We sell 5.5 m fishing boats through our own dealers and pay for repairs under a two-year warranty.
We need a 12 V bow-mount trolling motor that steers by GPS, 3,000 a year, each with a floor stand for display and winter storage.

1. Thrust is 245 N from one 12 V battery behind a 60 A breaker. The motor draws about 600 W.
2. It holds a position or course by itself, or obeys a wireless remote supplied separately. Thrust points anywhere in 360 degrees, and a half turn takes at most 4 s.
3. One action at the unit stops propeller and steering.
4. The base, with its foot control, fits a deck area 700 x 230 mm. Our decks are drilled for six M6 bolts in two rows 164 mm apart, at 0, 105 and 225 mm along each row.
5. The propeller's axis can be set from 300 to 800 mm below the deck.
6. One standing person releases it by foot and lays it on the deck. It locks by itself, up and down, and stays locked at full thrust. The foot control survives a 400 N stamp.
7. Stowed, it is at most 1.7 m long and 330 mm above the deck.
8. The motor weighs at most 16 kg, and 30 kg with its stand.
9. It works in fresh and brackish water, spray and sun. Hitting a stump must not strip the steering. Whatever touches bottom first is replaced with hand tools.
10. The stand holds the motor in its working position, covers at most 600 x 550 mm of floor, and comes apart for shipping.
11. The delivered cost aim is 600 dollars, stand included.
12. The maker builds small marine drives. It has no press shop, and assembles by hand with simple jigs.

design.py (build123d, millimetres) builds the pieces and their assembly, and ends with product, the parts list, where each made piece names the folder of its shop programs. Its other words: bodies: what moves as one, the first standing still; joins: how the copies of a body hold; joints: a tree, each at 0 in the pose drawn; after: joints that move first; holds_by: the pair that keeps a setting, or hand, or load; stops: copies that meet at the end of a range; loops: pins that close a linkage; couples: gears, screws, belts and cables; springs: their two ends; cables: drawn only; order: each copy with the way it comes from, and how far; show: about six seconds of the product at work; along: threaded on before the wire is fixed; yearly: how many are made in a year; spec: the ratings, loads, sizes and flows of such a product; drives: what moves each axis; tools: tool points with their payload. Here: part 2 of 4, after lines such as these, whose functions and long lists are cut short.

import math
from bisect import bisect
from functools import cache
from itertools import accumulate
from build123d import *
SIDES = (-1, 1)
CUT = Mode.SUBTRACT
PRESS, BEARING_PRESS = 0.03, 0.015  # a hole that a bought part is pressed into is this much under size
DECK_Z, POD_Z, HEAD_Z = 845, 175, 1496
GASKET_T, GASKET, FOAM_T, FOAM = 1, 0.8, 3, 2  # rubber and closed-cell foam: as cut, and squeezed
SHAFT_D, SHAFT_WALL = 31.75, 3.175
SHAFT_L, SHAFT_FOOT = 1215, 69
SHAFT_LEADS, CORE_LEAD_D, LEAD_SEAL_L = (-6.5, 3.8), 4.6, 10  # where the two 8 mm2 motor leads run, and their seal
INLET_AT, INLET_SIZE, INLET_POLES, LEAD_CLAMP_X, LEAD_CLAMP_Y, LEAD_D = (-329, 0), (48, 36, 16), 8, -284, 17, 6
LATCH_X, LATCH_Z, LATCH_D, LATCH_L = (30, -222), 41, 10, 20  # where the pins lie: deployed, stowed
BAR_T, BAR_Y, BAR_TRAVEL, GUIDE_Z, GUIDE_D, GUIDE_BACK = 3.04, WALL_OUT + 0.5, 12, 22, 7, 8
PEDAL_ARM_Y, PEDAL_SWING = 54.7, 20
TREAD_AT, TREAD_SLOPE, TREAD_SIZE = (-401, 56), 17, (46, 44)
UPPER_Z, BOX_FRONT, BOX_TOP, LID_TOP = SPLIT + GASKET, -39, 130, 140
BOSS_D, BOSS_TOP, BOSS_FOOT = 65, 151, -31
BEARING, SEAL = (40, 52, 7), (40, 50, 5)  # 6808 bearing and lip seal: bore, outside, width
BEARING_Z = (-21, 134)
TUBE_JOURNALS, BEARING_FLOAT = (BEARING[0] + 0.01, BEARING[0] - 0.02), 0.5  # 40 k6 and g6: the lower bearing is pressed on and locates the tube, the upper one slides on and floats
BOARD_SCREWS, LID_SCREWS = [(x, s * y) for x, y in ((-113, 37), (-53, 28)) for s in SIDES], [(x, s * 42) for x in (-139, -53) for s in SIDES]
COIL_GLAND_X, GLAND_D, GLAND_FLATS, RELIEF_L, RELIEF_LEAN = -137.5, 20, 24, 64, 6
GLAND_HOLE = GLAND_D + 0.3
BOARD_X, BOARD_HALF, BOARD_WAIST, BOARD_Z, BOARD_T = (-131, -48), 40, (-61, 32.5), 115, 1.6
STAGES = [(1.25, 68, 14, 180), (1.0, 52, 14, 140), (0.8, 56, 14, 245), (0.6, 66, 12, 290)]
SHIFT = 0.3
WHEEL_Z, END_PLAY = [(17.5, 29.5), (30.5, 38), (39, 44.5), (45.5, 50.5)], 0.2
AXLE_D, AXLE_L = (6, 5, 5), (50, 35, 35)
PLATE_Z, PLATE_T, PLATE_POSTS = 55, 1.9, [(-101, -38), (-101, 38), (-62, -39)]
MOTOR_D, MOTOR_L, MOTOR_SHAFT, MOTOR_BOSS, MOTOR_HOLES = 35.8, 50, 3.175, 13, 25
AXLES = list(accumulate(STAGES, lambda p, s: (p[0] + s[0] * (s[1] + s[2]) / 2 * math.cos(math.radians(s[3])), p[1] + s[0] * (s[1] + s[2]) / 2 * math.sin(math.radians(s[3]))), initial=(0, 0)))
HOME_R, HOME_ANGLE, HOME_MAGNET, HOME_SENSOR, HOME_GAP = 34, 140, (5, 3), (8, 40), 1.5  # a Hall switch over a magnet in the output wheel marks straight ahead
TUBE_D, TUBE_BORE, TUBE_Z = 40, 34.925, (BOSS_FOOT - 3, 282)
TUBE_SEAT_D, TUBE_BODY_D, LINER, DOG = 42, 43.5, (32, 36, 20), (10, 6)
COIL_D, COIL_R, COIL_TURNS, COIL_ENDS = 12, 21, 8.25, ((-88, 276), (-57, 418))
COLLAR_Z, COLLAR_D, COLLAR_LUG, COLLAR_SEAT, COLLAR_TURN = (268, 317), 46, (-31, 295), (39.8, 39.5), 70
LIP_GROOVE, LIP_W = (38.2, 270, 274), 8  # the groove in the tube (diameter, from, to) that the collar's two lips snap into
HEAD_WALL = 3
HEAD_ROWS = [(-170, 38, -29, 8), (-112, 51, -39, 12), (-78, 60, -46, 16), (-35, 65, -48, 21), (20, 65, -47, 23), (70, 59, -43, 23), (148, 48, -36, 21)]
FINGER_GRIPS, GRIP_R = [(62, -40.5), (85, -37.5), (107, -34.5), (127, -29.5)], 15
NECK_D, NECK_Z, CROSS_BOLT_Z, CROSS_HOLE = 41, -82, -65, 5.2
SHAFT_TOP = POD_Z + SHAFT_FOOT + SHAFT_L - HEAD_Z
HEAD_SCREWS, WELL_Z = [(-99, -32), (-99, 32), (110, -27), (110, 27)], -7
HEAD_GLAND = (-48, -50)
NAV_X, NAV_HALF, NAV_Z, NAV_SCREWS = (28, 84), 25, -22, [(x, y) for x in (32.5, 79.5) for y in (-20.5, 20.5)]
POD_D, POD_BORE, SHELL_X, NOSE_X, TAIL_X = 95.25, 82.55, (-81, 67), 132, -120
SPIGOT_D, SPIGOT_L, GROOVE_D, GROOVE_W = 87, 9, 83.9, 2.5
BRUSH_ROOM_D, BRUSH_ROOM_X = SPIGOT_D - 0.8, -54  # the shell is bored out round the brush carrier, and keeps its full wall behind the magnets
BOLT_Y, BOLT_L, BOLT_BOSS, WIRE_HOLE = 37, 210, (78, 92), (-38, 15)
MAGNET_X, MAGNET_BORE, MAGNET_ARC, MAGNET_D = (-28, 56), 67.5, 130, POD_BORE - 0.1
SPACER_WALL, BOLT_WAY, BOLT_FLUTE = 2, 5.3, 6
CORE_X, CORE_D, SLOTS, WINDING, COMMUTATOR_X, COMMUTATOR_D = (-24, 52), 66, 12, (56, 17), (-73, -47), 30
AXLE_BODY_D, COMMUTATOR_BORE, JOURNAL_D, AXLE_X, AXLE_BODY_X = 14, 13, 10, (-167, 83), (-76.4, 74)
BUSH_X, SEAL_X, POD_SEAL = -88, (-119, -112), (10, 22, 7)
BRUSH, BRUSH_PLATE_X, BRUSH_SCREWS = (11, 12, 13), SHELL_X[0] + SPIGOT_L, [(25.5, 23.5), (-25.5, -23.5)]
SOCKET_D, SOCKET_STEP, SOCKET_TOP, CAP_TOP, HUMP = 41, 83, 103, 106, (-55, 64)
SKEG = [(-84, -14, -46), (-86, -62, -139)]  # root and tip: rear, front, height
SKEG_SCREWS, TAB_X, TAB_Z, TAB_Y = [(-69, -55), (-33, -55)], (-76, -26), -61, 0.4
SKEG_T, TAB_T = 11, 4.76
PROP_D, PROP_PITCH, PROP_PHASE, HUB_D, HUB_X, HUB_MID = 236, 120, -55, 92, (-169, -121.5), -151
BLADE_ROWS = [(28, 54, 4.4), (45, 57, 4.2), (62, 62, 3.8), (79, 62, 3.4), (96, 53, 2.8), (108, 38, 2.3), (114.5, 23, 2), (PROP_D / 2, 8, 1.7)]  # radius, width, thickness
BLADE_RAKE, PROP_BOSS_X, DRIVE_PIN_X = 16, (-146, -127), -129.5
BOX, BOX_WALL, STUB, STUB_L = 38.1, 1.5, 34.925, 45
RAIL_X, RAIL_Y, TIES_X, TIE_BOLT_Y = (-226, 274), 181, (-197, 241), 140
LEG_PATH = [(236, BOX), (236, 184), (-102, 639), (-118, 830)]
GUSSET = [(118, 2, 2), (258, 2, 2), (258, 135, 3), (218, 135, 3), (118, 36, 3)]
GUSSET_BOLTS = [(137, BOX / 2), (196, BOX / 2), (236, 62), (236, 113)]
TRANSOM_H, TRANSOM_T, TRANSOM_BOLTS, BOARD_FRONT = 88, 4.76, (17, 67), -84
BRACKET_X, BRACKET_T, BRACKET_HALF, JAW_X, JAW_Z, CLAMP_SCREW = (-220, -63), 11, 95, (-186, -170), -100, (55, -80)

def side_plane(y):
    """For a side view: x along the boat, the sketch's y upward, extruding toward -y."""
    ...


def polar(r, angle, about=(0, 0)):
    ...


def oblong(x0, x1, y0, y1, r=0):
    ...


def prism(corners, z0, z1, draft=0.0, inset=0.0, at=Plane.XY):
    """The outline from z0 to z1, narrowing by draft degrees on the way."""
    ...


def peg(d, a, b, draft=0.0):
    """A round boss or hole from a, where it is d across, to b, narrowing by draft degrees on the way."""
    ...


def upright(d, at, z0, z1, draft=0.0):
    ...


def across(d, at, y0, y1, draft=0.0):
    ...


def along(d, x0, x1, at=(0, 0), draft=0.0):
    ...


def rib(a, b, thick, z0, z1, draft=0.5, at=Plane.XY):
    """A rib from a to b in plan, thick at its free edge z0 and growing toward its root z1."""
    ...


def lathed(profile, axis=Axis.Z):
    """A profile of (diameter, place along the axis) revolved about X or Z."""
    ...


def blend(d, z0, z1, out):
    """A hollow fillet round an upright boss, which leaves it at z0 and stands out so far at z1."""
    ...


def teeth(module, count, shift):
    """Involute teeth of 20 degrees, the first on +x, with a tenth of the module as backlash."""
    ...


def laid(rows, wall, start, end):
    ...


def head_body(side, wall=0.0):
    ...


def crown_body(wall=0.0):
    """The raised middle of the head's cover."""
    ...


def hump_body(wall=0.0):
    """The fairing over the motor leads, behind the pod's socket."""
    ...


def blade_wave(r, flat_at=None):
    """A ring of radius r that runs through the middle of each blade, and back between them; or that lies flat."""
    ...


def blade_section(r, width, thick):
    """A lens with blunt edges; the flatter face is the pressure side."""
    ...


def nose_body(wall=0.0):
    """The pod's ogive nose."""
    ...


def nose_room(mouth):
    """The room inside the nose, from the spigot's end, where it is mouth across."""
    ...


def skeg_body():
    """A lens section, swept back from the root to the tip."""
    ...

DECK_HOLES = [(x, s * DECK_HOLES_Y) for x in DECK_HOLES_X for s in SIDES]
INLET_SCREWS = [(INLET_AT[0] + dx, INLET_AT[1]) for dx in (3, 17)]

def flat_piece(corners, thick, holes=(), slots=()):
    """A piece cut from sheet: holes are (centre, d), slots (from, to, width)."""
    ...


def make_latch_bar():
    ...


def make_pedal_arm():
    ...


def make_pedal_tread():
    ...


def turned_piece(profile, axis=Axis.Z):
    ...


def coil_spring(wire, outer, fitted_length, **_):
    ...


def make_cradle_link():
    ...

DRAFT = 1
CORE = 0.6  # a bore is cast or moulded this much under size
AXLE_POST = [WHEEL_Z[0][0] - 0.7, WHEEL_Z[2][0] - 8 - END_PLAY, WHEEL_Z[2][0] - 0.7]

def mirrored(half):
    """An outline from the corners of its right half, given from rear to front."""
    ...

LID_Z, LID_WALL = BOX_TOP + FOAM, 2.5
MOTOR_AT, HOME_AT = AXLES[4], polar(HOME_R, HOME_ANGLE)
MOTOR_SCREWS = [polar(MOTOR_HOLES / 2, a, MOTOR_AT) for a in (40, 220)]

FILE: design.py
PLATE_OUTLINE = [(-109, -44.5, 4), (-56, -44.5, 3), (-56, -26, 6), (-43, -8, 6), (-32, 8, 6), (-17.5, 19, 4), (-19, 30, 4), (-68, 30, 8), (-98, 44.5, 4), (-109, 44.5, 4)]
PLATE_HOLES = [(MOTOR_AT, MOTOR_BOSS + 0.1), (HOME_AT, HOME_SENSOR[0] + 0.3), *[(at, 3.4) for at in MOTOR_SCREWS], *[(at, 4.3) for at in PLATE_POSTS], *[(at, d + 0.1) for at, d in zip(AXLES[1:], AXLE_D)]]


def make_motor_plate():
    return flat_piece(PLATE_OUTLINE, PLATE_T, PLATE_HOLES)


def tip_d(module, count, shift):
    return module * (count + 2 + 2 * shift)


def wheel_profile(stage, bore):
    """A plain blank with a lead-in at each end of its bore."""
    d, (z0, z1) = tip_d(*STAGES[stage][:2], -SHIFT), WHEEL_Z[stage]
    return [(bore + 1, z0), (d, z0), (d, z1), (bore + 1, z1), (bore, z1 - 0.5), (bore, z0 + 0.5)]


def hobbed(profile, module, count, shift, z0, z1):
    with BuildPart() as part:
        add(turned_piece(profile))
        with BuildSketch(Plane.XY.offset(z0)):
            Circle(tip_d(module, count, shift) / 2 + 1)
            add(teeth(module, count, shift), mode=CUT)
        extrude(amount=z1 - z0, mode=CUT)
    return part.part


FINAL_HUB_D, FINAL_Z, HUB_TOP, PINION_BUSH = 14, (AXLE_POST[0] + END_PLAY, WHEEL_Z[1][0]), PLATE_Z - END_PLAY, (AXLE_D[0] + 0.05, 8 + PRESS, 10)  # the bushes go into an 8 H7 bore over a sizing pin
FINAL_TIP_D, HOME_POCKET = tip_d(STAGES[0][0], STAGES[0][2], SHIFT), polar(HOME_R, HOME_ANGLE - STAGES[0][3])
OUTPUT_WHEEL_PROFILE, THIRD_WHEEL_PROFILE = wheel_profile(0, TUBE_SEAT_D), wheel_profile(1, FINAL_HUB_D)
FINAL_PINION_PROFILE = [(PINION_BUSH[1] - PRESS, FINAL_Z[0]), (FINAL_TIP_D, FINAL_Z[0]), (FINAL_TIP_D, FINAL_Z[1]), (FINAL_HUB_D + 0.035, FINAL_Z[1]),
                        (FINAL_HUB_D + 0.035, WHEEL_Z[1][1] + 0.5), (FINAL_HUB_D - 0.8, WHEEL_Z[1][1] + 2), (FINAL_HUB_D - 0.8, HUB_TOP), (PINION_BUSH[1] - PRESS, HUB_TOP)]
MOTOR_PINION_Z = (WHEEL_Z[3][0], WHEEL_Z[3][1] + 1.5)
MOTOR_PINION_PROFILE = [(d, z) for d, order in ((MOTOR_SHAFT - 0.03, 1), (tip_d(STAGES[3][0], STAGES[3][2], SHIFT), -1)) for z in MOTOR_PINION_Z[::-order]]


def make_output_wheel():
    with BuildPart() as part:
        add(hobbed(OUTPUT_WHEEL_PROFILE, *STAGES[0][:2], -SHIFT, *WHEEL_Z[0]))
        add(upright(HOME_MAGNET[0] + 0.1, HOME_POCKET, WHEEL_Z[0][1], WHEEL_Z[0][1] - HOME_MAGNET[1]), mode=CUT)
    return part.part


def make_final_pinion():
    return hobbed(FINAL_PINION_PROFILE, STAGES[0][0], STAGES[0][2], SHIFT, *FINAL_Z)


def make_third_wheel():
    return hobbed(THIRD_WHEEL_PROFILE, *STAGES[1][:2], -SHIFT, *WHEEL_Z[1])


def make_motor_pinion():
    return hobbed(MOTOR_PINION_PROFILE, STAGES[3][0], STAGES[3][2], SHIFT, *MOTOR_PINION_Z)


def mesh_turn(stage):
    """How far the stage's wheel and pinion are turned: the wheel points a tooth at the pinion, the pinion a gap back."""
    _, _, pinion, way = STAGES[stage]
    return way, way + 180 + 180 / pinion


def cluster(stage, cored=False):
    """The wheel of that stage on the pinion of the one before, in one moulding with a thin web and a hub up to the plate; cored: before it is drilled."""
    (module, count, *_), (z0, z1) = STAGES[stage], WHEEL_Z[stage]
    foot, bore = AXLE_POST[stage - 1] + END_PLAY, AXLE_D[stage - 1] + 0.1 - (0.5 if cored else 0)
    rim = module * (count - 3.1) - 4
    with BuildPart() as part:
        with BuildSketch(Plane.XY.offset(z0)):
            add(teeth(module, count, -SHIFT).rotate(Axis.Z, mesh_turn(stage)[0]))
        extrude(amount=z1 - z0)
        add(upright(rim, (0, 0), z0 + 2.4, z1, -3), mode=CUT)
        with BuildSketch(Plane.XY.offset(foot)):
            add(teeth(STAGES[stage - 1][0], STAGES[stage - 1][2], SHIFT).rotate(Axis.Z, mesh_turn(stage - 1)[1]))
        extrude(amount=z0 - foot)
        add(upright(AXLE_D[stage - 1] + 4.5, (0, 0), z0, HUB_TOP, 0.7))
        add(upright(bore, (0, 0), foot, PLATE_Z, 0.6 * cored), mode=CUT)
    return part.part


def make_second_cluster():
    return cluster(2)


def make_first_cluster():
    return cluster(3)


TUBE_SHOULDERS = (BEARING_Z[0] + BEARING[2], BEARING_Z[1] - BEARING_FLOAT)
LINER_Z = (TUBE_Z[0], TUBE_Z[1] - DOG[1] - 1 - LINER[2])
TUBE_OUTSIDE = [(TUBE_D - 1.5, TUBE_Z[0]), (TUBE_JOURNALS[0], TUBE_Z[0] + 1.5), (TUBE_JOURNALS[0], TUBE_SHOULDERS[0]), (TUBE_SEAT_D - 0.4, TUBE_SHOULDERS[0]), (TUBE_SEAT_D - 0.4, WHEEL_Z[0][0] - 1), (TUBE_SEAT_D + 0.09, WHEEL_Z[0][0]),
                (TUBE_SEAT_D + 0.09, WHEEL_Z[0][1]), (TUBE_BODY_D, WHEEL_Z[0][1]), (TUBE_BODY_D, TUBE_SHOULDERS[1]), (TUBE_JOURNALS[1], TUBE_SHOULDERS[1]), (TUBE_JOURNALS[1], BOSS_TOP + 2), (COLLAR_SEAT[0], BOSS_TOP + 3),
                (COLLAR_SEAT[0], COLLAR_Z[0]), (COLLAR_SEAT[1], TUBE_Z[1] - 0.5), (COLLAR_SEAT[1] - 1, TUBE_Z[1])]  # the top has the taper of the collar's socket
LINER_SEAT = LINER[1] - 2 * PRESS
TUBE_INSIDE = [(LINER_SEAT + 0.8, TUBE_Z[1]), (LINER_SEAT, TUBE_Z[1] - 0.8), (LINER_SEAT, LINER_Z[1]), (TUBE_BORE, LINER_Z[1]), (TUBE_BORE, LINER_Z[0] + LINER[2]), (LINER_SEAT, LINER_Z[0] + LINER[2]),
               (LINER_SEAT, TUBE_Z[0] + 0.8), (LINER_SEAT + 0.8, TUBE_Z[0])]


def make_output_tube():
    with BuildPart() as part:
        add(turned_piece(TUBE_OUTSIDE + TUBE_INSIDE))
        add(Pos(0, 0, LIP_GROOVE[1]) * sleeve(LIP_GROOVE[0], TUBE_D + 1, LIP_GROOVE[2] - LIP_GROOVE[1]), mode=CUT)
        with Locations((0, 0, TUBE_Z[1])):  # notches for the collar's dogs
            Box(DOG[0], TUBE_D + 2, 2 * DOG[1], mode=CUT)
    return part.part


COLLAR_SLIT, COLLAR_LUG_Y, COLLAR_BORE = 3, 12.5, SHAFT_D + 0.02


def collar_slit():
    return prism(oblong(-50, -12, -COLLAR_SLIT / 2, COLLAR_SLIT / 2), COLLAR_Z[0], COLLAR_Z[1] + 30, -0.6)


LIP_TOP, DOG_FOOT = LIP_GROOVE[2] - 0.2, TUBE_Z[1] - DOG[1] + 0.5


def collar_lips():
    """Two barbs under the dogs, with a long lead-in below."""
    ring = lathed([(COLLAR_SEAT[0] + 0.1, LIP_GROOVE[1] + 0.4), (COLLAR_D - 2, LIP_GROOVE[1] + 0.4), (COLLAR_D - 2, LIP_TOP), (LIP_GROOVE[0] + 0.2, LIP_TOP), (LIP_GROOVE[0] + 0.2, LIP_TOP - 0.8)])
    return ring & prism(oblong(-LIP_W / 2, LIP_W / 2, -COLLAR_D, COLLAR_D), *COLLAR_Z)


def collar_windows():
    """The openings through which the mould forms the lips' upper faces."""
    return [prism(oblong(-LIP_W / 2, LIP_W / 2, LIP_TOP, DOG_FOOT), -s * 18.5, -s * COLLAR_D, at=side_plane(0)) for s in SIDES]


def collar_moulding():
    (z0, z1), (x, z) = COLLAR_Z, COLLAR_LUG
    rings = [p for low in (z1 - 21, z1 - 12, z1 - 3) for p in ((39.5, low - 0.5), (COLLAR_D, low), (COLLAR_D, low + 2.5), (39.5, low + 3))]
    with BuildPart() as part:
        add(lathed([(COLLAR_SEAT[0] + 0.02, z0), (COLLAR_D, z0), (COLLAR_D, TUBE_Z[1] + 3), (39.5, TUBE_Z[1] + 5), *rings, (COLLAR_BORE - 0.2, z1), (COLLAR_BORE - 0.85, TUBE_Z[1]), (COLLAR_SEAT[1] + 0.01, TUBE_Z[1])]))
        for s in SIDES:
            lug = prism([(x - 7.6, z - 7, 6.4), (-11, z - 8.6, 1), (-11, z + 8.6, 1), (x - 7.6, z + 7, 6.4)], 0, -s * COLLAR_LUG_Y, 1, at=side_plane(0))
            add(lug - prism(oblong(x + 7, 0, z - 5, z + 5, 1.5), -s * 4.8, -s * COLLAR_LUG_Y, -1, at=side_plane(0)))
            add(prism(oblong(-DOG[0] / 2 + 0.1, DOG[0] / 2 - 0.1, *sorted((s * 18.2, s * 21))), TUBE_Z[1], DOG_FOOT, 0.7))
        add(collar_lips())
        add(collar_windows(), mode=CUT)
        add(upright(COLLAR_BORE - 0.85, (0, 0), TUBE_Z[1], z1, -0.55), mode=CUT)
        add(collar_slit(), mode=CUT)
        add([across(6.4, COLLAR_LUG, 0, s * COLLAR_LUG_Y, -1) for s in SIDES], mode=CUT)
        add(prism([polar(5.85, 60 * k, COLLAR_LUG) for k in range(6)], COLLAR_LUG_Y - 6, COLLAR_LUG_Y, -1, at=side_plane(0)), mode=CUT)  # the nut is captive
    return part.part


def make_depth_collar():
    with BuildPart() as part:
        add(collar_moulding())
        add(upright(COLLAR_BORE, (0, 0), TUBE_Z[1], COLLAR_Z[1]), mode=CUT)
    return part.part


NOTCH_X = BOARD_X[1] - 4
MAIN_OUTLINE = mirrored([(BOARD_X[0], -BOARD_HALF, 2), (BOARD_WAIST[0], -BOARD_HALF, 2), (BOARD_WAIST[0], -BOARD_WAIST[1], 2), (BOARD_X[1], -BOARD_WAIST[1], 2), (BOARD_X[1], -23.5, 1), (NOTCH_X, -23.5, 1)])  # notched for the steering leads
TERMINAL_X, BATTERY_Y, MOTOR_Y = BOARD_X[0] + 6.7, 16, 31.5  # M5 screw terminals on the main board, plus on the right
LINK_PLUG, STEER_PLUG, HOME_PLUG, BUTTON_PLUG = (TERMINAL_X, 0), (-59, -19.5), (-59, 20), (-66, -13)  # keyed sockets on its upper side


def make_main_board():
    return flat_piece(MAIN_OUTLINE, BOARD_T, [(at, 3.2) for at in BOARD_SCREWS])


# ---- Shaft and head

SHAFT_BOLT_Z = SHAFT_L + CROSS_BOLT_Z - SHAFT_TOP


def make_shaft():
    with BuildPart() as part:
        with BuildSketch():
            Circle(SHAFT_D / 2)
            Circle(SHAFT_D / 2 - SHAFT_WALL, mode=CUT)
        extrude(amount=SHAFT_L)
        add(across(CROSS_HOLE, (0, SHAFT_BOLT_Z), -SHAFT_D, SHAFT_D), mode=CUT)
    return part.part


def make_lead_seal():
    """A rubber bung that keeps what drips down the shaft out of the pod. It slides down the leads into the shaft's top, past the cross hole, once the shaft is screwed in."""
    bore, (x, y) = SHAFT_D - 2 * SHAFT_WALL, SHAFT_LEADS
    with BuildPart() as part:
        add(upright(bore + 2.6, (0, 0), 0, LEAD_SEAL_L, 5))
        add([upright(CORE_LEAD_D - 0.3, (x, s * y), 0, LEAD_SEAL_L, -0.5) for s in SIDES], mode=CUT)
    return part.part


def finger_grips(grow=0.0):
    return [across(2 * (GRIP_R + grow), (x, z - GRIP_R), -60, 60) for x, z in FINGER_GRIPS]


NECK_FLAT, HEAD_RIB_TOP, GLAND_NUT_Z, GLAND_BOSS = NECK_D / 2 - 0.6, -24, HEAD_GLAND[1] + 4, 32
TONGUE, TONGUE_TOP = (3.5, 4.7), (1.7, 3.3)  # the lip inside the head's gasket: its faces from the rim, its height at rear and front


def head_rim(inset, z=0.0):
    """The head's outline at the seam, moved inward."""
    rows = laid([(x, -half, half, low, top, 2, 0) for x, half, low, top in HEAD_ROWS], 0, (24, -1.7), (36, 3))
    ring = [Vector(r[0], r[1], z) for r in rows] + [Vector(r[0], r[2], z) for r in rows[::-1]]
    inward = [(ring[(k + 1) % len(ring)] - ring[k - 1]).normalized().rotate(Axis.Z, 90) for k in range(len(ring))]
    return Wire([Edge.make_spline([p + n * inset for p, n in zip(ring, inward)], periodic=True, parameters=list(range(len(ring) + 1)))])


def head_tongue():
    """The lip, and the thickening of the wall that carries it."""
    (outer, inner), (low, high), (rear, front) = TONGUE, TONGUE_TOP, (HEAD_ROWS[0][0], HEAD_ROWS[-1][0])
    lip = Solid.make_loft([head_rim(outer), head_rim(outer + 0.1, high + 1)], ruled=True).split(Plane((rear, 0, low), z_dir=(low - high, 0, front - rear)), Keep.BOTTOM)
    root = head_body(-1, HEAD_WALL / 2).split(Plane.XY, Keep.BOTTOM) - finger_grips(HEAD_WALL / 2)
    return root + lip - Solid.make_loft([head_rim(inner, high + 2), head_rim(inner + 1, -55)], ruled=True)


@cache
def head_tray_moulding():
    gland = (HEAD_GLAND[0], 0)
    with BuildPart() as part:
        add(head_body(-1) - finger_grips())
        add(head_body(-1, HEAD_WALL) - finger_grips(HEAD_WALL), mode=CUT)
        add(head_tongue())
        inside = [upright(11.5, at, WELL_Z + 1.5, -50, -DRAFT) for at in HEAD_SCREWS] + [upright(6, at, NAV_Z, -50, -0.5) for at in NAV_SCREWS]
        inside += [rib(polar(18, a), polar(r, a), 1.6, HEAD_RIB_TOP, -52) for a, r in ((0, 135), (52, 80), (-52, 80), (100, 70), (-100, 70), (146, 100), (-146, 100))]
        inside += [rib((x, -62), (x, 62), 1.6, -20, -52) for x in (-120, 96)]
        add((inside[0] + inside[1:]) & (head_body(-1, HEAD_WALL / 2) - finger_grips(HEAD_WALL / 2)))
        add([upright(NECK_D, (0, 0), NECK_Z, -46, -0.6), upright(NECK_D - 2, (0, 0), SHAFT_TOP + 3, -47, -1), upright(GLAND_BOSS, gland, HEAD_GLAND[1], -45.5, -5), upright(GLAND_BOSS, gland, HEAD_GLAND[1] + 8, -45.5, -1)])
        add(blend(NECK_D + 0.6, -54, -46.2, 3.5))
        add(lathed([(NECK_D - 0.8, -48.5), (NECK_D + 0.8, -48.5), (NECK_D + 6, -44), (NECK_D + 7, -38), (NECK_D - 1.2, -38)]) - inside, mode=CUT)  # cored behind the blend
        add([upright(SHAFT_D + 0.3, (0, 0), SHAFT_TOP, NECK_Z, -0.5), upright(24, (0, 0), SHAFT_TOP, -10, -1), upright(GLAND_HOLE, gland, HEAD_GLAND[1], GLAND_NUT_Z, -1)], mode=CUT)
        add(prism([polar((GLAND_FLATS + 0.4) / math.sqrt(3), 60 * k, gland) for k in range(6)], GLAND_NUT_Z, HEAD_GLAND[1] + 9, -1), mode=CUT)  # the gland's nut is captive
        add([upright(7.2, at, WELL_Z - 2.5, -50, -DRAFT) for at in HEAD_SCREWS] + [upright(3.8, at, WELL_Z - 2.5, WELL_Z) for at in HEAD_SCREWS] + [upright(7.7, at, WELL_Z, 0, -2) for at in HEAD_SCREWS], mode=CUT)
        add([upright(2.3, at, NAV_Z, NAV_Z - 10) for at in NAV_SCREWS], mode=CUT)
        add([prism(oblong(-9, 9, *sorted((s * (NECK_FLAT + 0.08), s * 24))), CROSS_BOLT_Z + 8, NECK_Z, -0.55) for s in SIDES], mode=CUT)  # flats for the cross bolt
    return part.part


def make_head_tray():
    with BuildPart() as part:
        add(head_tray_moulding())
        add(across(CROSS_HOLE, (0, CROSS_BOLT_Z), -NECK_D, NECK_D), mode=CUT)
    return part.part


def make_head_cover():
    with BuildPart() as part:
        add([head_body(1), crown_body()])
        add([head_body(1, HEAD_WALL), crown_body(HEAD_WALL)], mode=CUT)
        add([upright(7.4, at, WELL_Z - FOAM, top, -0.5) for at, top in zip(HEAD_SCREWS, (10, 10, 16.6, 16.6))])
        add([upright(3, at, WELL_Z - FOAM, top, 0.55) for at, top in zip(HEAD_SCREWS, (8, 8, 14, 14))], mode=CUT)
    return part.part


def make_head_gasket():
    """Self-adhesive on its underside; it lies round the tray's lip."""
    with BuildPart() as part:
        with BuildSketch():
            add(Face(head_rim(0.6)))
            add(Face(head_rim(TONGUE[0] - 0.2)), mode=CUT)
        extrude(amount=FOAM_T)
    return part.part


NAV_OUTLINE, NAV_PLUG = oblong(*NAV_X, -NAV_HALF, NAV_HALF, 2), (33, 0)


def make_navigation_board():
    return flat_piece(NAV_OUTLINE, BOARD_T, [(at, 3.2) for at in NAV_SCREWS])


# ---- Pod

SHELL_PROFILE = [(POD_D - 0.8, SHELL_X[0]), (POD_D, SHELL_X[0] + 0.4), (POD_D, SHELL_X[1] - 0.4), (POD_D - 0.8, SHELL_X[1]), (SPIGOT_D + 1.2, SHELL_X[1]), (SPIGOT_D, SHELL_X[1] - 1.5), (SPIGOT_D, SHELL_X[1] - SPIGOT_L - 1),
                 (POD_BORE, SHELL_X[1] - SPIGOT_L - 1), (POD_BORE, BRUSH_ROOM_X), (BRUSH_ROOM_D, BRUSH_ROOM_X), (BRUSH_ROOM_D, SHELL_X[0] + SPIGOT_L + 1),
                 (SPIGOT_D, SHELL_X[0] + SPIGOT_L + 1), (SPIGOT_D, SHELL_X[0] + 1.5), (SPIGOT_D + 1.2, SHELL_X[0])]


def make_pod_shell():
    with BuildPart() as part:
        add(turned_piece(SHELL_PROFILE, Axis.X))
        add(upright(WIRE_HOLE[1], (WIRE_HOLE[0], 0), 0, POD_D), mode=CUT)
    return part.part


SOCKET_FLOOR, SOCKET_SEAL = SHAFT_FOOT - 2.4, (24, 3)


@cache
def socket_casting():
    with BuildPart() as part:
        add([upright(SOCKET_D, (0, 0), 38, SOCKET_STEP), upright(SOCKET_D - 2.5, (0, 0), SOCKET_STEP, SOCKET_TOP), hump_body()])
        add(blend(SOCKET_D - 0.2, 58, 40, 5))
        add([hump_body(2.5), upright(SOCKET_D - 7, (0, 0), 30, SOCKET_FLOOR - 3), upright(22, (0, 0), 30, SOCKET_TOP), upright(29.4, (0, 0), SOCKET_FLOOR, SOCKET_TOP)], mode=CUT)
        add(along(POD_D, *SHELL_X), mode=CUT)
    return part.part


def make_pod_socket():
    with BuildPart() as part:
        add(socket_casting())
        add([upright(SHAFT_D, (0, 0), SHAFT_FOOT - 0.5, SOCKET_TOP), upright(30.5, (0, 0), SOCKET_FLOOR, SOCKET_TOP)], mode=CUT)
    return part.part


def make_socket_cap():
    """A bumper over the socket's mouth; it meets the output tube when the shaft is right up."""
    bore = SOCKET_D - 3.3
    return turned_piece([(bore, SOCKET_STEP), (bore + 5.4, SOCKET_STEP), (bore + 4.8, CAP_TOP - 1), (bore + 2.8, CAP_TOP), (SHAFT_D + 0.4, CAP_TOP), (SHAFT_D + 0.4, SOCKET_TOP), (bore - 0.4, SOCKET_TOP)])


TAB_TOP = -math.sqrt(POD_D**2 / 4 - TAB_Y**2)
TAB_OUTLINE = [(TAB_X[0], TAB_Z, 2), (TAB_X[1], TAB_Z, 2), (TAB_X[1], TAB_TOP), (TAB_X[0], TAB_TOP)]


def make_skeg_tab():
    return flat_piece(TAB_OUTLINE, TAB_T, [(at, 4) for at in SKEG_SCREWS])


def make_skeg():
    with BuildPart() as part:
        add(skeg_body())
        add([across(9, at, -SKEG_T / 2 - 0.1, 0, -3) for at in SKEG_SCREWS])
        add([prism(oblong(SKEG[0][0] - 5, SKEG[0][1] + 5, -POD_D / 2 - 0.1, -30), 0, s * SKEG_T, -1, at=side_plane(0)) for s in SIDES], mode=CUT)
        add(prism(oblong(TAB_X[0] - 0.3, TAB_X[1] + 0.3, TAB_Z - 0.3, -30, 2), -TAB_Y, -7, -3, at=side_plane(0)), mode=CUT)  # rebate for the tab
        add([across(4.4, at, TAB_Y, -7, -2) for at in SKEG_SCREWS], mode=CUT)
    return part.part


STOCK = 0.6  # left on the spigots for turning
SPIGOT_BORE = 79.6
NOSE_SEAT = (26.01, AXLE_BODY_X[1] - 1, AXLE_BODY_X[1] + 8)  # 26 H7: the bearing is pressed on the armature, and its outer ring slides in here


def spigot(face, way):
    """A turned spigot with its O-ring groove, from the shoulder at face."""
    d = SPIGOT_D - 0.08
    return [(d, face), (d, face + way * 3), (GROOVE_D, face + way * 3), (GROOVE_D, face + way * (3 + GROOVE_W)), (d, face + way * (3 + GROOVE_W)), (d, face + way * (SPIGOT_L - 0.6)), (d - 1.2, face + way * SPIGOT_L)]


def spigot_stock(face, way):
    """What the lathe takes off the cast spigot."""
    return lathed([*spigot(face, way), (POD_D - 2, face + way * SPIGOT_L), (POD_D - 2, face)], Axis.X)

@cache
def nose_casting():
    face, (seat, mouth, floor) = SHELL_X[1], NOSE_SEAT
    with BuildPart() as part:
        add([nose_body(), along(SPIGOT_D + 2 * STOCK, face, face - SPIGOT_L, draft=2)])
        add(nose_room(SPIGOT_BORE + 0.4), mode=CUT)
        inside = [along(seat + 6, mouth, NOSE_X, draft=-1.5), *(along(8.5, BOLT_BOSS[0], NOSE_X, (s * BOLT_Y, 0), -1.5) for s in SIDES), rib((-45, 0), (45, 0), 2, face + 12, NOSE_X, 1, Plane.YZ)]
        add((inside[0] + inside[1:]) & nose_body(1.5))
        add([along(seat - CORE, mouth, floor, draft=1.5), along(seat - 3, floor, NOSE_X - 8, draft=1)] + [along(4, *BOLT_BOSS, (s * BOLT_Y, 0), 1.5) for s in SIDES], mode=CUT)
    return part.part


def make_pod_nose():
    with BuildPart() as part:
        add(nose_casting())
        add([spigot_stock(SHELL_X[1], -1), along(*NOSE_SEAT), along(NOSE_SEAT[0] + 1.2, NOSE_SEAT[1], NOSE_SEAT[1] + 0.8, draft=45)], mode=CUT)
        add([along(5, *BOLT_BOSS, (s * BOLT_Y, 0)) for s in SIDES], mode=CUT)
    return part.part


BUSH_BORE, TAIL_WEB = 16, (SEAL_X[1] + POD_SEAL[2], BUSH_X - 13.5)  # the bush goes into this H7 bore over a sizing pin


@cache
def tail_casting():
    face = SHELL_X[0]
    with BuildPart() as part:
        add(along(POD_D, face, TAIL_X, draft=2.2))
        fillet(part.faces().sort_by(Axis.X)[0].edges(), 1.5)
        add(along(SPIGOT_D + 2 * STOCK, face, face + SPIGOT_L, draft=2))
        add(along(SPIGOT_BORE + 0.6, face + SPIGOT_L, TAIL_X + 3.5, draft=0.9), mode=CUT)
        add([along(POD_SEAL[1] + 7, TAIL_X + 1, TAIL_WEB[1], draft=1.5), along(BUSH_BORE + 8, TAIL_WEB[1], BUSH_X, draft=1.5)])
        add([along(7, BRUSH_PLATE_X, TAIL_X + 1, at, -1) for at in BRUSH_SCREWS] + [rib(at, [1.17 * v for v in at], 4.6, BRUSH_PLATE_X - 1, TAIL_X + 1, 1, Plane.YZ) for at in BRUSH_SCREWS])
        add([rib(polar(11, a), polar(41, a), 2, BUSH_X - 4, TAIL_X + 1, 1, Plane.YZ) for a in (42.7, 132.7, 222.7, 312.7)])
        add([along(POD_SEAL[1] - CORE, TAIL_X, TAIL_WEB[0], draft=0.8), along(BUSH_BORE - CORE, BUSH_X, TAIL_WEB[1], draft=0.8), along(JOURNAL_D + 1.5, TAIL_WEB[1], TAIL_WEB[0], draft=2)], mode=CUT)
        add([along(5.4, TAIL_X, TAIL_X + 4, (s * (BOLT_Y - 0.2), 0), 1) for s in SIDES], mode=CUT)
    return part.part


def make_pod_tail():
    with BuildPart() as part:
        add(tail_casting())
        add([spigot_stock(SHELL_X[0], 1), along(POD_SEAL[1], TAIL_X, TAIL_WEB[0]), along(BUSH_BORE, BUSH_X, TAIL_WEB[1])], mode=CUT)
        add([along(4, BRUSH_PLATE_X, BRUSH_PLATE_X - 10, at) for at in BRUSH_SCREWS] + [along(5.8, TAIL_X, TAIL_X + 6, (s * BOLT_Y, 0)) for s in SIDES], mode=CUT)
    return part.part


AXLE_THREAD_X = PROP_BOSS_X[0] + 2
AXLE_PROFILE = [(0, AXLE_X[0]), (6.4, AXLE_X[0]), (8, AXLE_X[0] + 0.8), (8, AXLE_THREAD_X - 2.5), (6.4, AXLE_THREAD_X - 2.5), (6.4, AXLE_THREAD_X), (JOURNAL_D - 1, AXLE_THREAD_X), (JOURNAL_D - 0.04, AXLE_THREAD_X + 1),
                (JOURNAL_D - 0.04, AXLE_BODY_X[0]), (COMMUTATOR_BORE - 0.6, AXLE_BODY_X[0]), (COMMUTATOR_BORE + PRESS, AXLE_BODY_X[0] + 1), (COMMUTATOR_BORE + PRESS, COMMUTATOR_X[1]),
                (AXLE_BODY_D - 0.3, COMMUTATOR_X[1]), (AXLE_BODY_D + 0.05, COMMUTATOR_X[1] + 1), (AXLE_BODY_D + 0.05, AXLE_BODY_X[1]), (JOURNAL_D + 0.01, AXLE_BODY_X[1]),
                (JOURNAL_D + 0.01, AXLE_X[1] - 0.5), (JOURNAL_D - 1, AXLE_X[1]), (0, AXLE_X[1])]  # the journals are ground, the commutator's seat is knurled


def make_armature_shaft():
    with BuildPart() as part:
        add(turned_piece(AXLE_PROFILE, Axis.X))
        add(across(3.1, (DRIVE_PIN_X, 0), -JOURNAL_D, JOURNAL_D), mode=CUT)
    return part.part


def make_magnet_spacer():
    """It fills a gap between the magnets and guides a through-bolt, so that the bolts set the brushes square to the field. Drawn over the axis."""
    (x0, x1), r, arc = MAGNET_X, MAGNET_D / 2, 180 - MAGNET_ARC - 0.3
    with BuildPart() as part:
        with BuildSketch(Plane.XZ.rotated((arc / -2, 0, 0))):
            with Locations((x0, r - SPACER_WALL)):
                Rectangle(x1 - x0, SPACER_WALL, align=Align.MIN)
        revolve(axis=Axis.X, revolution_arc=arc)
        add(along(BOLT_FLUTE, x0, x1, (0, BOLT_Y)), mode=CUT)
        for s in SIDES:  # two fences, splayed where the bolt comes in
            inner = [(x0 + 1, BOLT_WAY / 2 + 2.5), (x0 + 12, BOLT_WAY / 2 + 0.05), (x1 - 1, BOLT_WAY / 2 + 0.05)]
            fence = [(x, s * y) for x, y in (*inner, *((x, y + 1.5) for x, y in inner[::-1]))]
            add(prism(fence[::s], BOLT_Y - 2, r - 1.2, -0.6))
    return part.part


BRUSH_PLATE_T, BRUSH_SEAT = 2, 37.5
BRUSH_OUTLINE = [(-31.5, -28.5, 6), (-10, -41.3, 4), (10, -41.3, 4), (31.5, -25, 7), (31.5, 28.5, 6), (10, 41.3, 4), (-10, 41.3, 4), (-31.5, 25, 7)]
BRUSH_PLATE_HOLES = [((0, 0), COMMUTATOR_D + 3), *[(at, 4.3) for at in BRUSH_SCREWS]]
BRUSH_SPRING = dict(wire=0.7, outer=8, active_coils=4, free_length=17, fitted_length=BRUSH_SEAT - COMMUTATOR_D / 2 - BRUSH[2])


def make_brush_plate():
    return flat_piece(BRUSH_OUTLINE, BRUSH_PLATE_T, BRUSH_PLATE_HOLES)


def carrier_bore():
    return upright(COMMUTATOR_D + 3, (0, 0), BRUSH[1] + 4, 0, -1)


def make_brush_carrier():
    """Two brush boxes, open toward the plate, on a common flange; a slot in each roof lets the pigtail out."""
    wide, high = BRUSH[0] / 2 + 0.15, BRUSH[1] + 0.2
    with BuildPart() as part:
        add(prism(BRUSH_OUTLINE, 0, 3, 2))
        add(prism(oblong(-wide - 2.6, wide + 2.6, -BRUSH_SEAT - 2.6, BRUSH_SEAT + 2.6, 2), 0, high + 2.4, 1))
        add([prism(oblong(-wide, wide, -BRUSH_SEAT, BRUSH_SEAT), high, 0, -0.6), carrier_bore()], mode=CUT)
        add([prism(oblong(-2.7, 2.7, *sorted((s * 21, s * 31)), 2), high, high + 3, -2) for s in SIDES] + [upright(4.3, at, 0, 3) for at in BRUSH_SCREWS], mode=CUT)
    return part.part


def make_brush_spring():
    return coil_spring(**BRUSH_SPRING)


HUB_WALL, HUB_WEB = 3, (PROP_BOSS_X[0], PROP_BOSS_X[0] + 3.5)


@cache
def propeller_moulding():
    bore = HUB_D - 2 * HUB_WALL
    with BuildPart() as part:
        add(Solid.make_loft([blade_wave(HUB_D / 2 - 1.7, HUB_X[0]), *(Pos(s * 1.2, 0, 0) * blade_wave(HUB_D / 2) for s in SIDES), blade_wave(HUB_D / 2 - 0.5, HUB_X[1])], ruled=True))  # widest along the parting line
        blade = Solid.make_loft([blade_section(*row) for row in BLADE_ROWS])
        add([blade.rotate(Axis.X, 120 * k) for k in range(3)])
        add([along(bore, HUB_X[1], HUB_WEB[1], draft=0.7), along(bore - 1.5, HUB_X[0], HUB_WEB[0], draft=0.6)], mode=CUT)
        add([along(JOURNAL_D + 8, HUB_WEB[1], PROP_BOSS_X[1], draft=0.7), rib((-11, 0), (11, 0), 5.2, PROP_BOSS_X[1], HUB_WEB[1], 0.5, Plane.YZ)])
        add([rib(polar(7, a), polar(bore / 2 + 1, a), 2.4, PROP_BOSS_X[1], HUB_WEB[1], 0.7, Plane.YZ) for a in (0, 90, 180, 270)])
        add(along(JOURNAL_D - 0.4, *PROP_BOSS_X, draft=0.5), mode=CUT)
        add(prism(oblong(-9.3, 9.3, -1.6, 1.6), DRIVE_PIN_X - 1.5, PROP_BOSS_X[1], -1, at=Plane.YZ), mode=CUT)  # slot for the drive pin
    return part.part


def make_propeller():
    with BuildPart() as part:
        add(propeller_moulding())
        add(along(JOURNAL_D + 0.03, *PROP_BOSS_X), mode=CUT)
    return part.part


ANODE_L = 10


def anode_casting():
    with BuildPart() as part:
        add(prism([(*polar(11, 60 * k), 1.5) for k in range(6)], 0, ANODE_L, 2))
        add(upright(6, (0, 0), 0, ANODE_L, 2), mode=CUT)
    return part.part


def make_anode():
    with BuildPart() as part:
        add(anode_casting())
        add(upright(8, (0, 0), 0, ANODE_L), mode=CUT)
    return part.part


# ---- Display stand

BOX_R, KNOB_HOLE = 3, 8.5
LEG_LEAN = [math.degrees(math.atan2(b[0] - a[0], b[1] - a[1])) for a, b in zip(LEG_PATH, LEG_PATH[1:])]
LEG_L = [math.dist(a, b) for a, b in zip(LEG_PATH, LEG_PATH[1:])]
KNEES = [0, (LEG_LEAN[0] - LEG_LEAN[1]) / 2, (LEG_LEAN[1] - LEG_LEAN[2]) / 2, 0]
TIE_HALF = RAIL_Y - BOX / 2 - 3
RAIL_HOLES = [((0, 0, x - RAIL_X[0]), "Y") for x, _ in GUSSET_BOLTS[:2]]
TIE_HOLES = [((0, 0, TIE_HALF + s * TIE_BOLT_Y), "X") for s in SIDES]
STUB_HOLES = [((0, 0, RAIL_Y - BOX / 2 - TIE_BOLT_Y), "X")]
LEG_HOLES = [[((0, 0, z - BOX), "Y") for _, z in GUSSET_BOLTS[2:]], [], [((0, 0, LEG_L[2] - down), "X") for down in TRANSOM_BOLTS]]


def box_tube(size, length, holes, mitres=(0, 0)):
    """Square tube along z, mitred about y, with cross holes for the star knobs."""
    with BuildPart() as part:
        with BuildSketch(Plane.XY.offset(-size)):
            RectangleRounded(size, size, BOX_R)
            RectangleRounded(size - 2 * BOX_WALL, size - 2 * BOX_WALL, BOX_R - BOX_WALL, mode=CUT)
        extrude(amount=length + 2 * size)
        for z, angle, keep in zip((0, length), mitres, (Keep.TOP, Keep.BOTTOM)):
            split(bisect_by=Plane((0, 0, z), z_dir=(-math.sin(math.radians(angle)), 0, math.cos(math.radians(angle)))), keep=keep)
        for at, axis in holes:
            way = Vector(size, 0, 0) if axis == "X" else Vector(0, size, 0)
            add(peg(KNOB_HOLE, Vector(at) - way, Vector(at) + way), mode=CUT)
    return part.part


def leg_mitres(k):
    return -KNEES[k], KNEES[k + 1]


def make_stand_rail():
    return box_tube(BOX, RAIL_X[1] - RAIL_X[0], RAIL_HOLES)


def make_stand_tie():
    return box_tube(BOX, 2 * TIE_HALF, TIE_HOLES)


def make_stand_stub():
    return box_tube(STUB, STUB_L, STUB_HOLES)


def make_leg_foot():
    return box_tube(BOX, LEG_L[0], LEG_HOLES[0], leg_mitres(0))


def make_leg_slope():
    return box_tube(BOX, LEG_L[1], LEG_HOLES[1], leg_mitres(1))


def make_leg_top():
    return box_tube(BOX, LEG_L[2], LEG_HOLES[2], leg_mitres(2))


def make_stand_gusset():
    return flat_piece(GUSSET, BAR_T, [(at, KNOB_HOLE) for at in GUSSET_BOLTS])


TRANSOM_OUTLINE = oblong(-RAIL_Y - BOX / 2, RAIL_Y + BOX / 2, -TRANSOM_H, 0, 4)
TRANSOM_SCREWS = [(s * 115, -TRANSOM_H / 2) for s in SIDES]
TRANSOM_HOLES = [((s * RAIL_Y, -down), KNOB_HOLE) for s in SIDES for down in TRANSOM_BOLTS] + [(at, 4.5) for at in TRANSOM_SCREWS]
TRANSOM_PLANE = Plane((Pos(LEG_PATH[3][0], 0, LEG_PATH[3][1]) * Rot(0, LEG_LEAN[2], 0) * Pos(-BOX / 2, 0, 0)).position, x_dir=(0, -1, 0), z_dir=Vector(-1, 0, 0).rotate(Axis.Y, LEG_LEAN[2]))


def make_transom_plate():
    return flat_piece(TRANSOM_OUTLINE, TRANSOM_T, TRANSOM_HOLES)


def transom_x(z):
    """Where the legs' rear faces lie at height z."""
    return TRANSOM_PLANE.origin.X + (z - TRANSOM_PLANE.origin.Z) * math.tan(math.radians(LEG_LEAN[2]))


BOARD_TOP_Z, TRANSOM_HALF = DECK_Z - BRACKET_T, RAIL_Y - BOX / 2 - 1
TRANSOM_SECTION = [(transom_x(BOARD_TOP_Z - TRANSOM_H), BOARD_TOP_Z - TRANSOM_H), (BOARD_FRONT, BOARD_TOP_Z - TRANSOM_H), (BOARD_FRONT, BOARD_TOP_Z), (transom_x(BOARD_TOP_Z), BOARD_TOP_Z)]


def make_transom_board():
    with BuildPart() as part:
        with BuildSketch(side_plane(TRANSOM_HALF)):
            Polygon(*TRANSOM_SECTION, align=None)
        extrude(amount=2 * TRANSOM_HALF)
        add([peg(3, TRANSOM_PLANE.from_local_coords((*at, 0)), TRANSOM_PLANE.from_local_coords((*at, -30))) for at in TRANSOM_SCREWS], mode=CUT)
    return part.part


BRACKET_SECTION = [(BRACKET_X[0], 0), (BRACKET_X[0], -BRACKET_T), (JAW_X[0], -BRACKET_T), (JAW_X[0], JAW_Z), (JAW_X[1], JAW_Z), (JAW_X[1], -BRACKET_T), (BOARD_FRONT, -BRACKET_T),
                   (BOARD_FRONT, JAW_Z), (BOARD_FRONT + BRACKET_T, JAW_Z), (BOARD_FRONT + BRACKET_T, -BRACKET_T), (BRACKET_X[1], -BRACKET_T), (BRACKET_X[1], 0)]


def make_clamp_bracket():
    with BuildPart() as part:
        with BuildSketch(side_plane(BRACKET_HALF)):
            Polygon(*BRACKET_SECTION, align=None)
        extrude(amount=2 * BRACKET_HALF)
        add([upright(6, at, 0, -BRACKET_T) for at in DECK_HOLES[2:]] + [along(12, *JAW_X, (s * CLAMP_SCREW[0], CLAMP_SCREW[1])) for s in SIDES], mode=CUT)
    return part.part


# ---- Bought parts, drawn simply


def sleeve(bore, outside, long):
    return turned_piece([(bore, 0), (outside, 0), (outside, long), (bore, long)])


def hexagon(flats, z0, z1):
    return prism([polar(flats / math.sqrt(3), 60 * k) for k in range(6)], z0, z1)


def screw(d, long, head, high, crown, key=0.0):
    """The head stands on z = 0 and narrows to crown; key: its hexagon socket, else a cross recess."""
    with BuildPart() as part:
        add(lathed([(0, -long), (0.78 * d, -long), (d, 0.12 * d - long), (d, 0), (head, 0), (head, high * (0.9 if crown > 0.8 * head else 0.35)), (crown, high), (0, high)]))
        add([hexagon(key, 0.45 * high, high)] if key else [prism(oblong(-a, a, -b, b), 0.4 * high, high) for a, b in ((0.45 * d, 0.1 * d), (0.1 * d, 0.45 * d))], mode=CUT)
    return part.part


def cap_screw(d, long):
    return screw(d, long, {4: 7, 5: 8.5}[d], d, {4: 6.3, 5: 7.7}[d], d - 1)


def button_screw(d, long):
    head, high, key = {3: (5.7, 1.65, 2), 4: (7.6, 2.2, 2.5), 5: (9.5, 2.75, 3), 6: (10.5, 3.3, 4), 8: (14, 4.4, 5)}[d]
    return screw(d, long, head, high, 0.6 * head, key)


def pan_screw(d, long):
    head, high = {2.9: (5.5, 2.4), 3: (5.6, 2.4), 3.5: (6.6, 2.9), 4.2: (8, 3.5)}[d]
    return screw(d, long, head, high, 0.65 * head)


def shoulder_screw(thread, shoulder):
    """DIN 923. The shoulder's end is at z = 0, the thread below it."""
    d, long, head, high = {4: (5.5, 6, 8.5, 2.4), 5: (7, 7, 11, 2.7)}[thread]
    with BuildPart() as part:
        add(lathed([(0, -long), (thread, -long), (thread, 0), (d, 0), (d, shoulder), (head, shoulder), (head, shoulder + high - 0.4), (head - 0.8, shoulder + high), (0, shoulder + high)]))
        add(prism(oblong(-head, head, -0.6, 0.6), shoulder + high / 2, shoulder + high), mode=CUT)
    return part.part


def nut(d, locking=False):
    flats, high, top = {4: (7, 3.2, 5), 5: (8, 4.7, 6.2), 6: (10, 5.2, 7), 8: (13, 6.8, 9.2)}[d]
    with BuildPart() as part:
        add(hexagon(flats, 0, high))
        if locking:
            add(upright(0.94 * flats, (0, 0), high, top, 18))
        add(upright(d, (0, 0), 0, top), mode=CUT)
    return part.part


def thin_nut(d, flats, high):
    with BuildPart() as part:
        add(hexagon(flats, 0, high))
        add(upright(d, (0, 0), 0, high), mode=CUT)
    return part.part


def insert(d, long):
    return turned_piece([(d, -long), (d + 1, -long), (d + 1, 0), (d, 0)])


def dowel(d, long):
    return turned_piece([(0, 0), (0.8 * d, 0), (d, 0.1 * d), (d, long - 0.1 * d), (0.8 * d, long), (0, long)])


def e_clip(groove, thick):
    with BuildPart() as part:
        add(sleeve(groove, 2 * groove, thick))
        add(prism(oblong(0, groove, -0.43 * groove, 0.43 * groove), 0, thick), mode=CUT)
    return part.part


def o_ring(bore, cord):
    with BuildPart() as part:
        Torus((bore + cord) / 2, cord / 2)
    return part.part


def flanged_bush(bore, outside, long, flange, thick):
    """The flange's underside is at z = 0, the sleeve below it."""
    return turned_piece([(bore, -long), (outside, -long), (outside, 0), (flange, 0), (flange, thick), (bore, thick)])


def lip_seal(bore, outside, wide):
    """Open toward +z; its rubber case is over size, its lip under."""
    step = (outside - bore) / 5
    return turned_piece([(bore + step, 0), (outside + 0.2, 0), (outside + 0.2, wide), (outside - 1.5 * step, wide), (outside - 1.5 * step, 0.3 * wide), (bore + 2 * step, 0.3 * wide), (bore + 2 * step, 0.85 * wide), (bore + step, 0.85 * wide), (bore - 0.5, 0.65 * wide)])


def cable_gland(thread, bore, flats, profile):
    """The thread points down from z = 0; profile: its outside above the hexagon."""
    with BuildPart() as part:
        add([upright(thread, (0, 0), -8, 0), hexagon(flats, 0, 3.5), lathed([(0, 3.5), *profile, (0, profile[-1][1])])])
        add(upright(bore, (0, 0), -8, profile[-1][1]), mode=CUT)
    return part.part


def strain_relief(long, ribs, lean=0):
    """A gland with a ribbed, tapering tail for the coiled cable, which bends it over by lean degrees toward +x."""
    pitch, bore = (long - 3.5) / ribs, COIL_D + 0.2
    outer = lambda k: GLAND_FLATS + 1 - 7.5 * k / (ribs - 1)
    profile = [p for k in range(ribs) for p in ((outer(k) - 3, k * pitch), (outer(k) - 3, (k + 0.3) * pitch), (outer(k), (k + 0.35) * pitch), (outer(k), (k + 1) * pitch))]
    with BuildPart() as part:
        add([upright(GLAND_D, (0, 0), -8, 0), hexagon(GLAND_FLATS, 0, 3.5)])
        add(upright(bore, (0, 0), -8, 3.5), mode=CUT)
        add(Pos(0, 0, 3.5) * Rot(0, lean, 0) * lathed([(bore + 0.6, -1.5), (profile[0][0], -1.5), *profile[1:], (bore, long - 3.5), (bore, 1.5)]))
    return part.part


def push_switch():
    with BuildPart() as part:
        add([upright(6.5, (0, 0), -12, -7), upright(8, (0, 0), -7, 0), hexagon(10, 0, 1.8), upright(6.5, (0, 0), 1.8, 5, 12), prism(oblong(-2.5, 2.5, -0.3, 0.3), -15, -12)])
    return part.part


def star_knob(d, long, size, hub, thick):
    """Five lobes on a hub, which bears at z = 0, with its stud below."""
    lobes = [(*polar(size * (0.4 if k % 2 else 0.56), 90 + 36 * k), size * (0.16 if k % 2 else 0.09)) for k in range(10)]
    with BuildPart() as part:
        add(prism(lobes, hub, hub + thick))
        chamfer(part.faces().sort_by(Axis.Z)[-1].edges(), 1.5)
        add([upright(size / 2, (0, 0), 0, hub), upright(d, (0, 0), -long, 0)])
    return part.part


def tube_plug():
    """A hollow end plug for the stand's square tube, its flange on z = 0."""
    square = oblong(-BOX / 2, BOX / 2, -BOX / 2, BOX / 2, BOX_R)
    with BuildPart() as part:
        add([prism(square, 0, 2, 10), prism(square, -11, 0, inset=BOX_WALL - 0.02)])
        add(prism(square, -11, 0, inset=BOX_WALL + 1.5), mode=CUT)
    return part.part


def clamp_screw():
    """Its ball end is at z = 0."""
    with BuildPart() as part:
        with Locations((0, 0, 5)):
            Sphere(5)
        add([upright(8, (0, 0), 5, 10), upright(12, (0, 0), 10, 76), upright(19, (0, 0), 76, 108), prism(oblong(-27, 27, -7, 7, 6), 102, 118)])
    return part.part


def home_sensor():
    """A threaded barrel, its sensing face on z = 0."""
    d, long = HOME_SENSOR
    return turned_piece([(0, 0), (d - 1.4, 0), (d - 1.4, 3), (d, 3), (d, long - 3), (d - 1.4, long - 3), (d - 1.4, long), (0, long)])


def steering_motor():
    """The can, with its face on z = 0."""
    with BuildPart() as part:
        add([upright(MOTOR_D, (0, 0), 0, MOTOR_L), upright(MOTOR_BOSS, (0, 0), -2.6, MOTOR_L + 4)] + [prism(oblong(-1.5, 1.5, s * 13 - 0.3, s * 13 + 0.3), MOTOR_L, MOTOR_L + 4.5) for s in SIDES])
        add([upright(MOTOR_SHAFT + 0.05, (0, 0), -3, MOTOR_L + 4)] + [upright(3, (s * MOTOR_HOLES / 2, 0), 0, 5) for s in SIDES], mode=CUT)
    return part.part


def magnet():
    with BuildPart() as part:
        with BuildSketch(Plane.XZ):
            Polygon(*[(x, d / 2) for x, d in ((MAGNET_X[0], MAGNET_BORE), (MAGNET_X[1], MAGNET_BORE), (MAGNET_X[1], MAGNET_D), (MAGNET_X[0], MAGNET_D))], align=None)
        revolve(axis=Axis.X, revolution_arc=MAGNET_ARC)
    return part.part


def slot_pattern(d0, d1, wide0, wide1):
    return [prism([(d0 / 2, -wide0 / 2), (d1 / 2, -wide1 / 2), (d1 / 2, wide1 / 2), (d0 / 2, wide0 / 2)], *CORE_X, at=Plane.YZ).rotate(Axis.X, 360 * k / SLOTS) for k in range(SLOTS)]


def armature_core():
    with BuildPart() as part:
        add(along(CORE_D, *CORE_X))
        add([along(AXLE_BODY_D, *CORE_X), *slot_pattern(30, 58, 3.5, 10), *slot_pattern(57, CORE_D + 1, 2.5, 2.5)], mode=CUT)
    return part.part


def armature_winding():
    d, long = WINDING
    with BuildPart() as part:
        add([lathed([(22, x), (d + 3, x), (d + 3, x + way * 0.55 * long), (d - 12, x + way * long), (36, x + way * long), (34.5, x + way * 0.5 * long), (22, x + way * 0.4 * long)], Axis.X) for x, way in zip(CORE_X, SIDES)])
        add(slot_pattern(30, 58, 3.5, 10))
        tail = peg(2, (CORE_X[0] - long + 2, 0, 21), (COMMUTATOR_X[1] - 2, 0, 13)) & along(d, COMMUTATOR_X[1], CORE_X[0])
        add([tail.rotate(Axis.X, 360 * k / SLOTS) for k in range(SLOTS)])  # each coil ends on its bar
    return part.part


def commutator():
    x0, x1 = COMMUTATOR_X
    with BuildPart() as part:
        add([along(COMMUTATOR_D, x0, x1), along(COMMUTATOR_D + 2, x1 - 4, x1)])
        add([along(COMMUTATOR_BORE, x0, x1)] + [prism(oblong(COMMUTATOR_D / 2 - 1, 20, -0.3, 0.3), x0, x1, at=Plane.YZ).rotate(Axis.X, 360 * (k + 0.5) / SLOTS) for k in range(SLOTS)], mode=CUT)
    return part.part


def brush():
    """It stands on the commutator, whose axis is the y axis."""
    with BuildPart() as part:
        add(prism(oblong(-BRUSH[0] / 2, BRUSH[0] / 2, -BRUSH[1] / 2, BRUSH[1] / 2), 10, COMMUTATOR_D / 2 + BRUSH[2]))
        add(across(COMMUTATOR_D, (0, 0), -10, 10), mode=CUT)
    return part.part


def battery_inlet():
    """A keyed two-pole power socket, its mouth toward -x."""
    long, wide, high = INLET_SIZE
    with BuildPart() as part:
        add(prism(oblong(-long / 2, long / 2, -wide / 2, wide / 2, 1.5), 0, high))
        add(prism(oblong(-long / 2, -6, 2 - wide / 2, wide / 2 - 2), 2, high / 2 + 1), mode=CUT)
        add([along(LEAD_D + 1.5, 12, long / 2, (s * INLET_POLES, high / 2)) for s in SIDES] + [upright(3.6, (x - INLET_AT[0], 0), 0, high) for x, _ in INLET_SCREWS], mode=CUT)
    return part.part


# ---- Assembly

DECK, POD, HEAD = Pos(0, 0, DECK_Z), Pos(0, 0, POD_Z), Pos(0, 0, HEAD_Z)
X, Y, Z = Vector(1, 0, 0), Vector(0, 1, 0), Vector(0, 0, 1)
DEPTH_DOWN = HEAD_Z + NECK_Z - DECK_Z - COLLAR_Z[1]


def facing(at, way):
    """Puts a part's origin at a point and its +z along way."""
    return Plane(at, x_dir=Y if abs(Vector(way).X) > 0.5 else X, z_dir=way).location


def flank(at, s, y, way=1):
    """On side s of the base, y from the middle, facing outward (way 1) or inward."""
    return DECK * facing((at[0], s * y, at[1]), Y * (s * way))


def sheet_at(s, y, thick=BAR_T):
    """A flat piece drawn in side view, on side s, its inner face y from the middle."""
    return side_plane(-y if s < 0 else y + thick).location


def plug_places(y):
    """Both ends of a stand rail, and the top of its leg."""
    return [*(facing((x, y, BOX / 2), X * way) for x, way in zip(RAIL_X, SIDES)), Pos(LEG_PATH[3][0], y, LEG_PATH[3][1]) * Rot(0, LEG_LEAN[2], 0)]


def on_axle(k, turn=0.0):
    return DECK * Pos(*AXLES[k]) * Rot(0, 0, turn)


def on_pod_axis(x, way=1, at=(0, 0)):
    return POD * facing((x, *at), X * way)


COLLAR, HOME_Z = DECK * Rot(0, 0, COLLAR_TURN), WHEEL_Z[0][1] + HOME_GAP
TREADS = [DECK * Pos(TREAD_AT[0], s * (PEDAL_ARM_Y + BAR_T / 2), TREAD_AT[1]) * Rot(0, -TREAD_SLOPE, 0) for s in SIDES]
BRUSH_X = BRUSH_PLATE_X + BRUSH_PLATE_T + 0.1 + BRUSH[1] / 2
SQUEEZE, FOAM_SQUEEZE, LID_UNDER = (GASKET_T - GASKET) / 2, (FOAM_T - FOAM) / 2, LID_TOP - LID_WALL
KNOB_HUB, KNOB_Y = 12, RAIL_Y + BOX / 2 + BAR_T
KNOBS = [*[(Vector(x, s * KNOB_Y, z), Y * s, BOX + BAR_T) for s in SIDES for x, z in GUSSET_BOLTS],  # where each star knob bears, the way it faces, what it clamps
         *[(Vector(x + way * BOX / 2, s * TIE_BOLT_Y, BOX / 2), X * way, BOX) for x, way in zip(TIES_X, SIDES) for s in SIDES],
         *[(TRANSOM_PLANE.from_local_coords((*at, TRANSOM_T)), TRANSOM_PLANE.z_dir, BOX + TRANSOM_T) for at, _ in TRANSOM_HOLES[:4]]]
CLAMP_TIP_X = transom_x(DECK_Z + CLAMP_SCREW[1]) - (TRANSOM_T + 5) / math.cos(math.radians(LEG_LEAN[2])) + 5

if __name__ == "__main__":
    rail, tie, stub, gusset = make_stand_rail(), make_stand_tie(), make_stand_stub(), make_stand_gusset()
    leg_foot, leg_slope, leg_top = make_leg_foot(), make_leg_slope(), make_leg_top()
    bar, arm, tread, link = make_latch_bar(), make_pedal_arm(), make_pedal_tread(), make_cradle_link()
    stand_knob, stand_nut, transom_screw = star_knob(8, 50, 37, KNOB_HUB, 14), nut(8), pan_screw(4.2, 25)
    guide_screw, gland_nut = shoulder_screw(5, 4), thin_nut(GLAND_D, GLAND_FLATS, 4)
    cover_screw, latch_pin = pan_screw(3, 10), dowel(LATCH_D, LATCH_L)
    housing_screw, washer = cap_screw(4, 20), sleeve(10.5, 20, 2)
    assembly = Compound(children=[
        *[Pos(RAIL_X[0], s * RAIL_Y, BOX / 2) * Rot(0, 90, 0) * rail for s in SIDES],  # Stand rail
        *[facing((x, s * (RAIL_Y - BOX / 2), BOX / 2), Y * -s) * stub for s in SIDES for x in TIES_X],  # Stand stub
        *[facing((x, -TIE_HALF, BOX / 2), Y) * tie for x in TIES_X],  # Stand tie
        *[Pos(LEG_PATH[0][0], s * RAIL_Y, LEG_PATH[0][1]) * leg_foot for s in SIDES],  # Leg foot
        *[Pos(LEG_PATH[1][0], s * RAIL_Y, LEG_PATH[1][1]) * Rot(0, LEG_LEAN[1], 0) * leg_slope for s in SIDES],  # Leg slope
        *[Pos(LEG_PATH[2][0], s * RAIL_Y, LEG_PATH[2][1]) * Rot(0, LEG_LEAN[2], 0) * leg_top for s in SIDES],  # Leg top
        *[at * tube_plug() for s in SIDES for at in plug_places(s * RAIL_Y)],  # Tube plug
        *[sheet_at(s, RAIL_Y + BOX / 2) * gusset for s in SIDES],  # Stand gusset
        TRANSOM_PLANE.location * make_transom_plate(),  # Transom plate-1
        Location() * make_transom_board(),  # Transom board-1
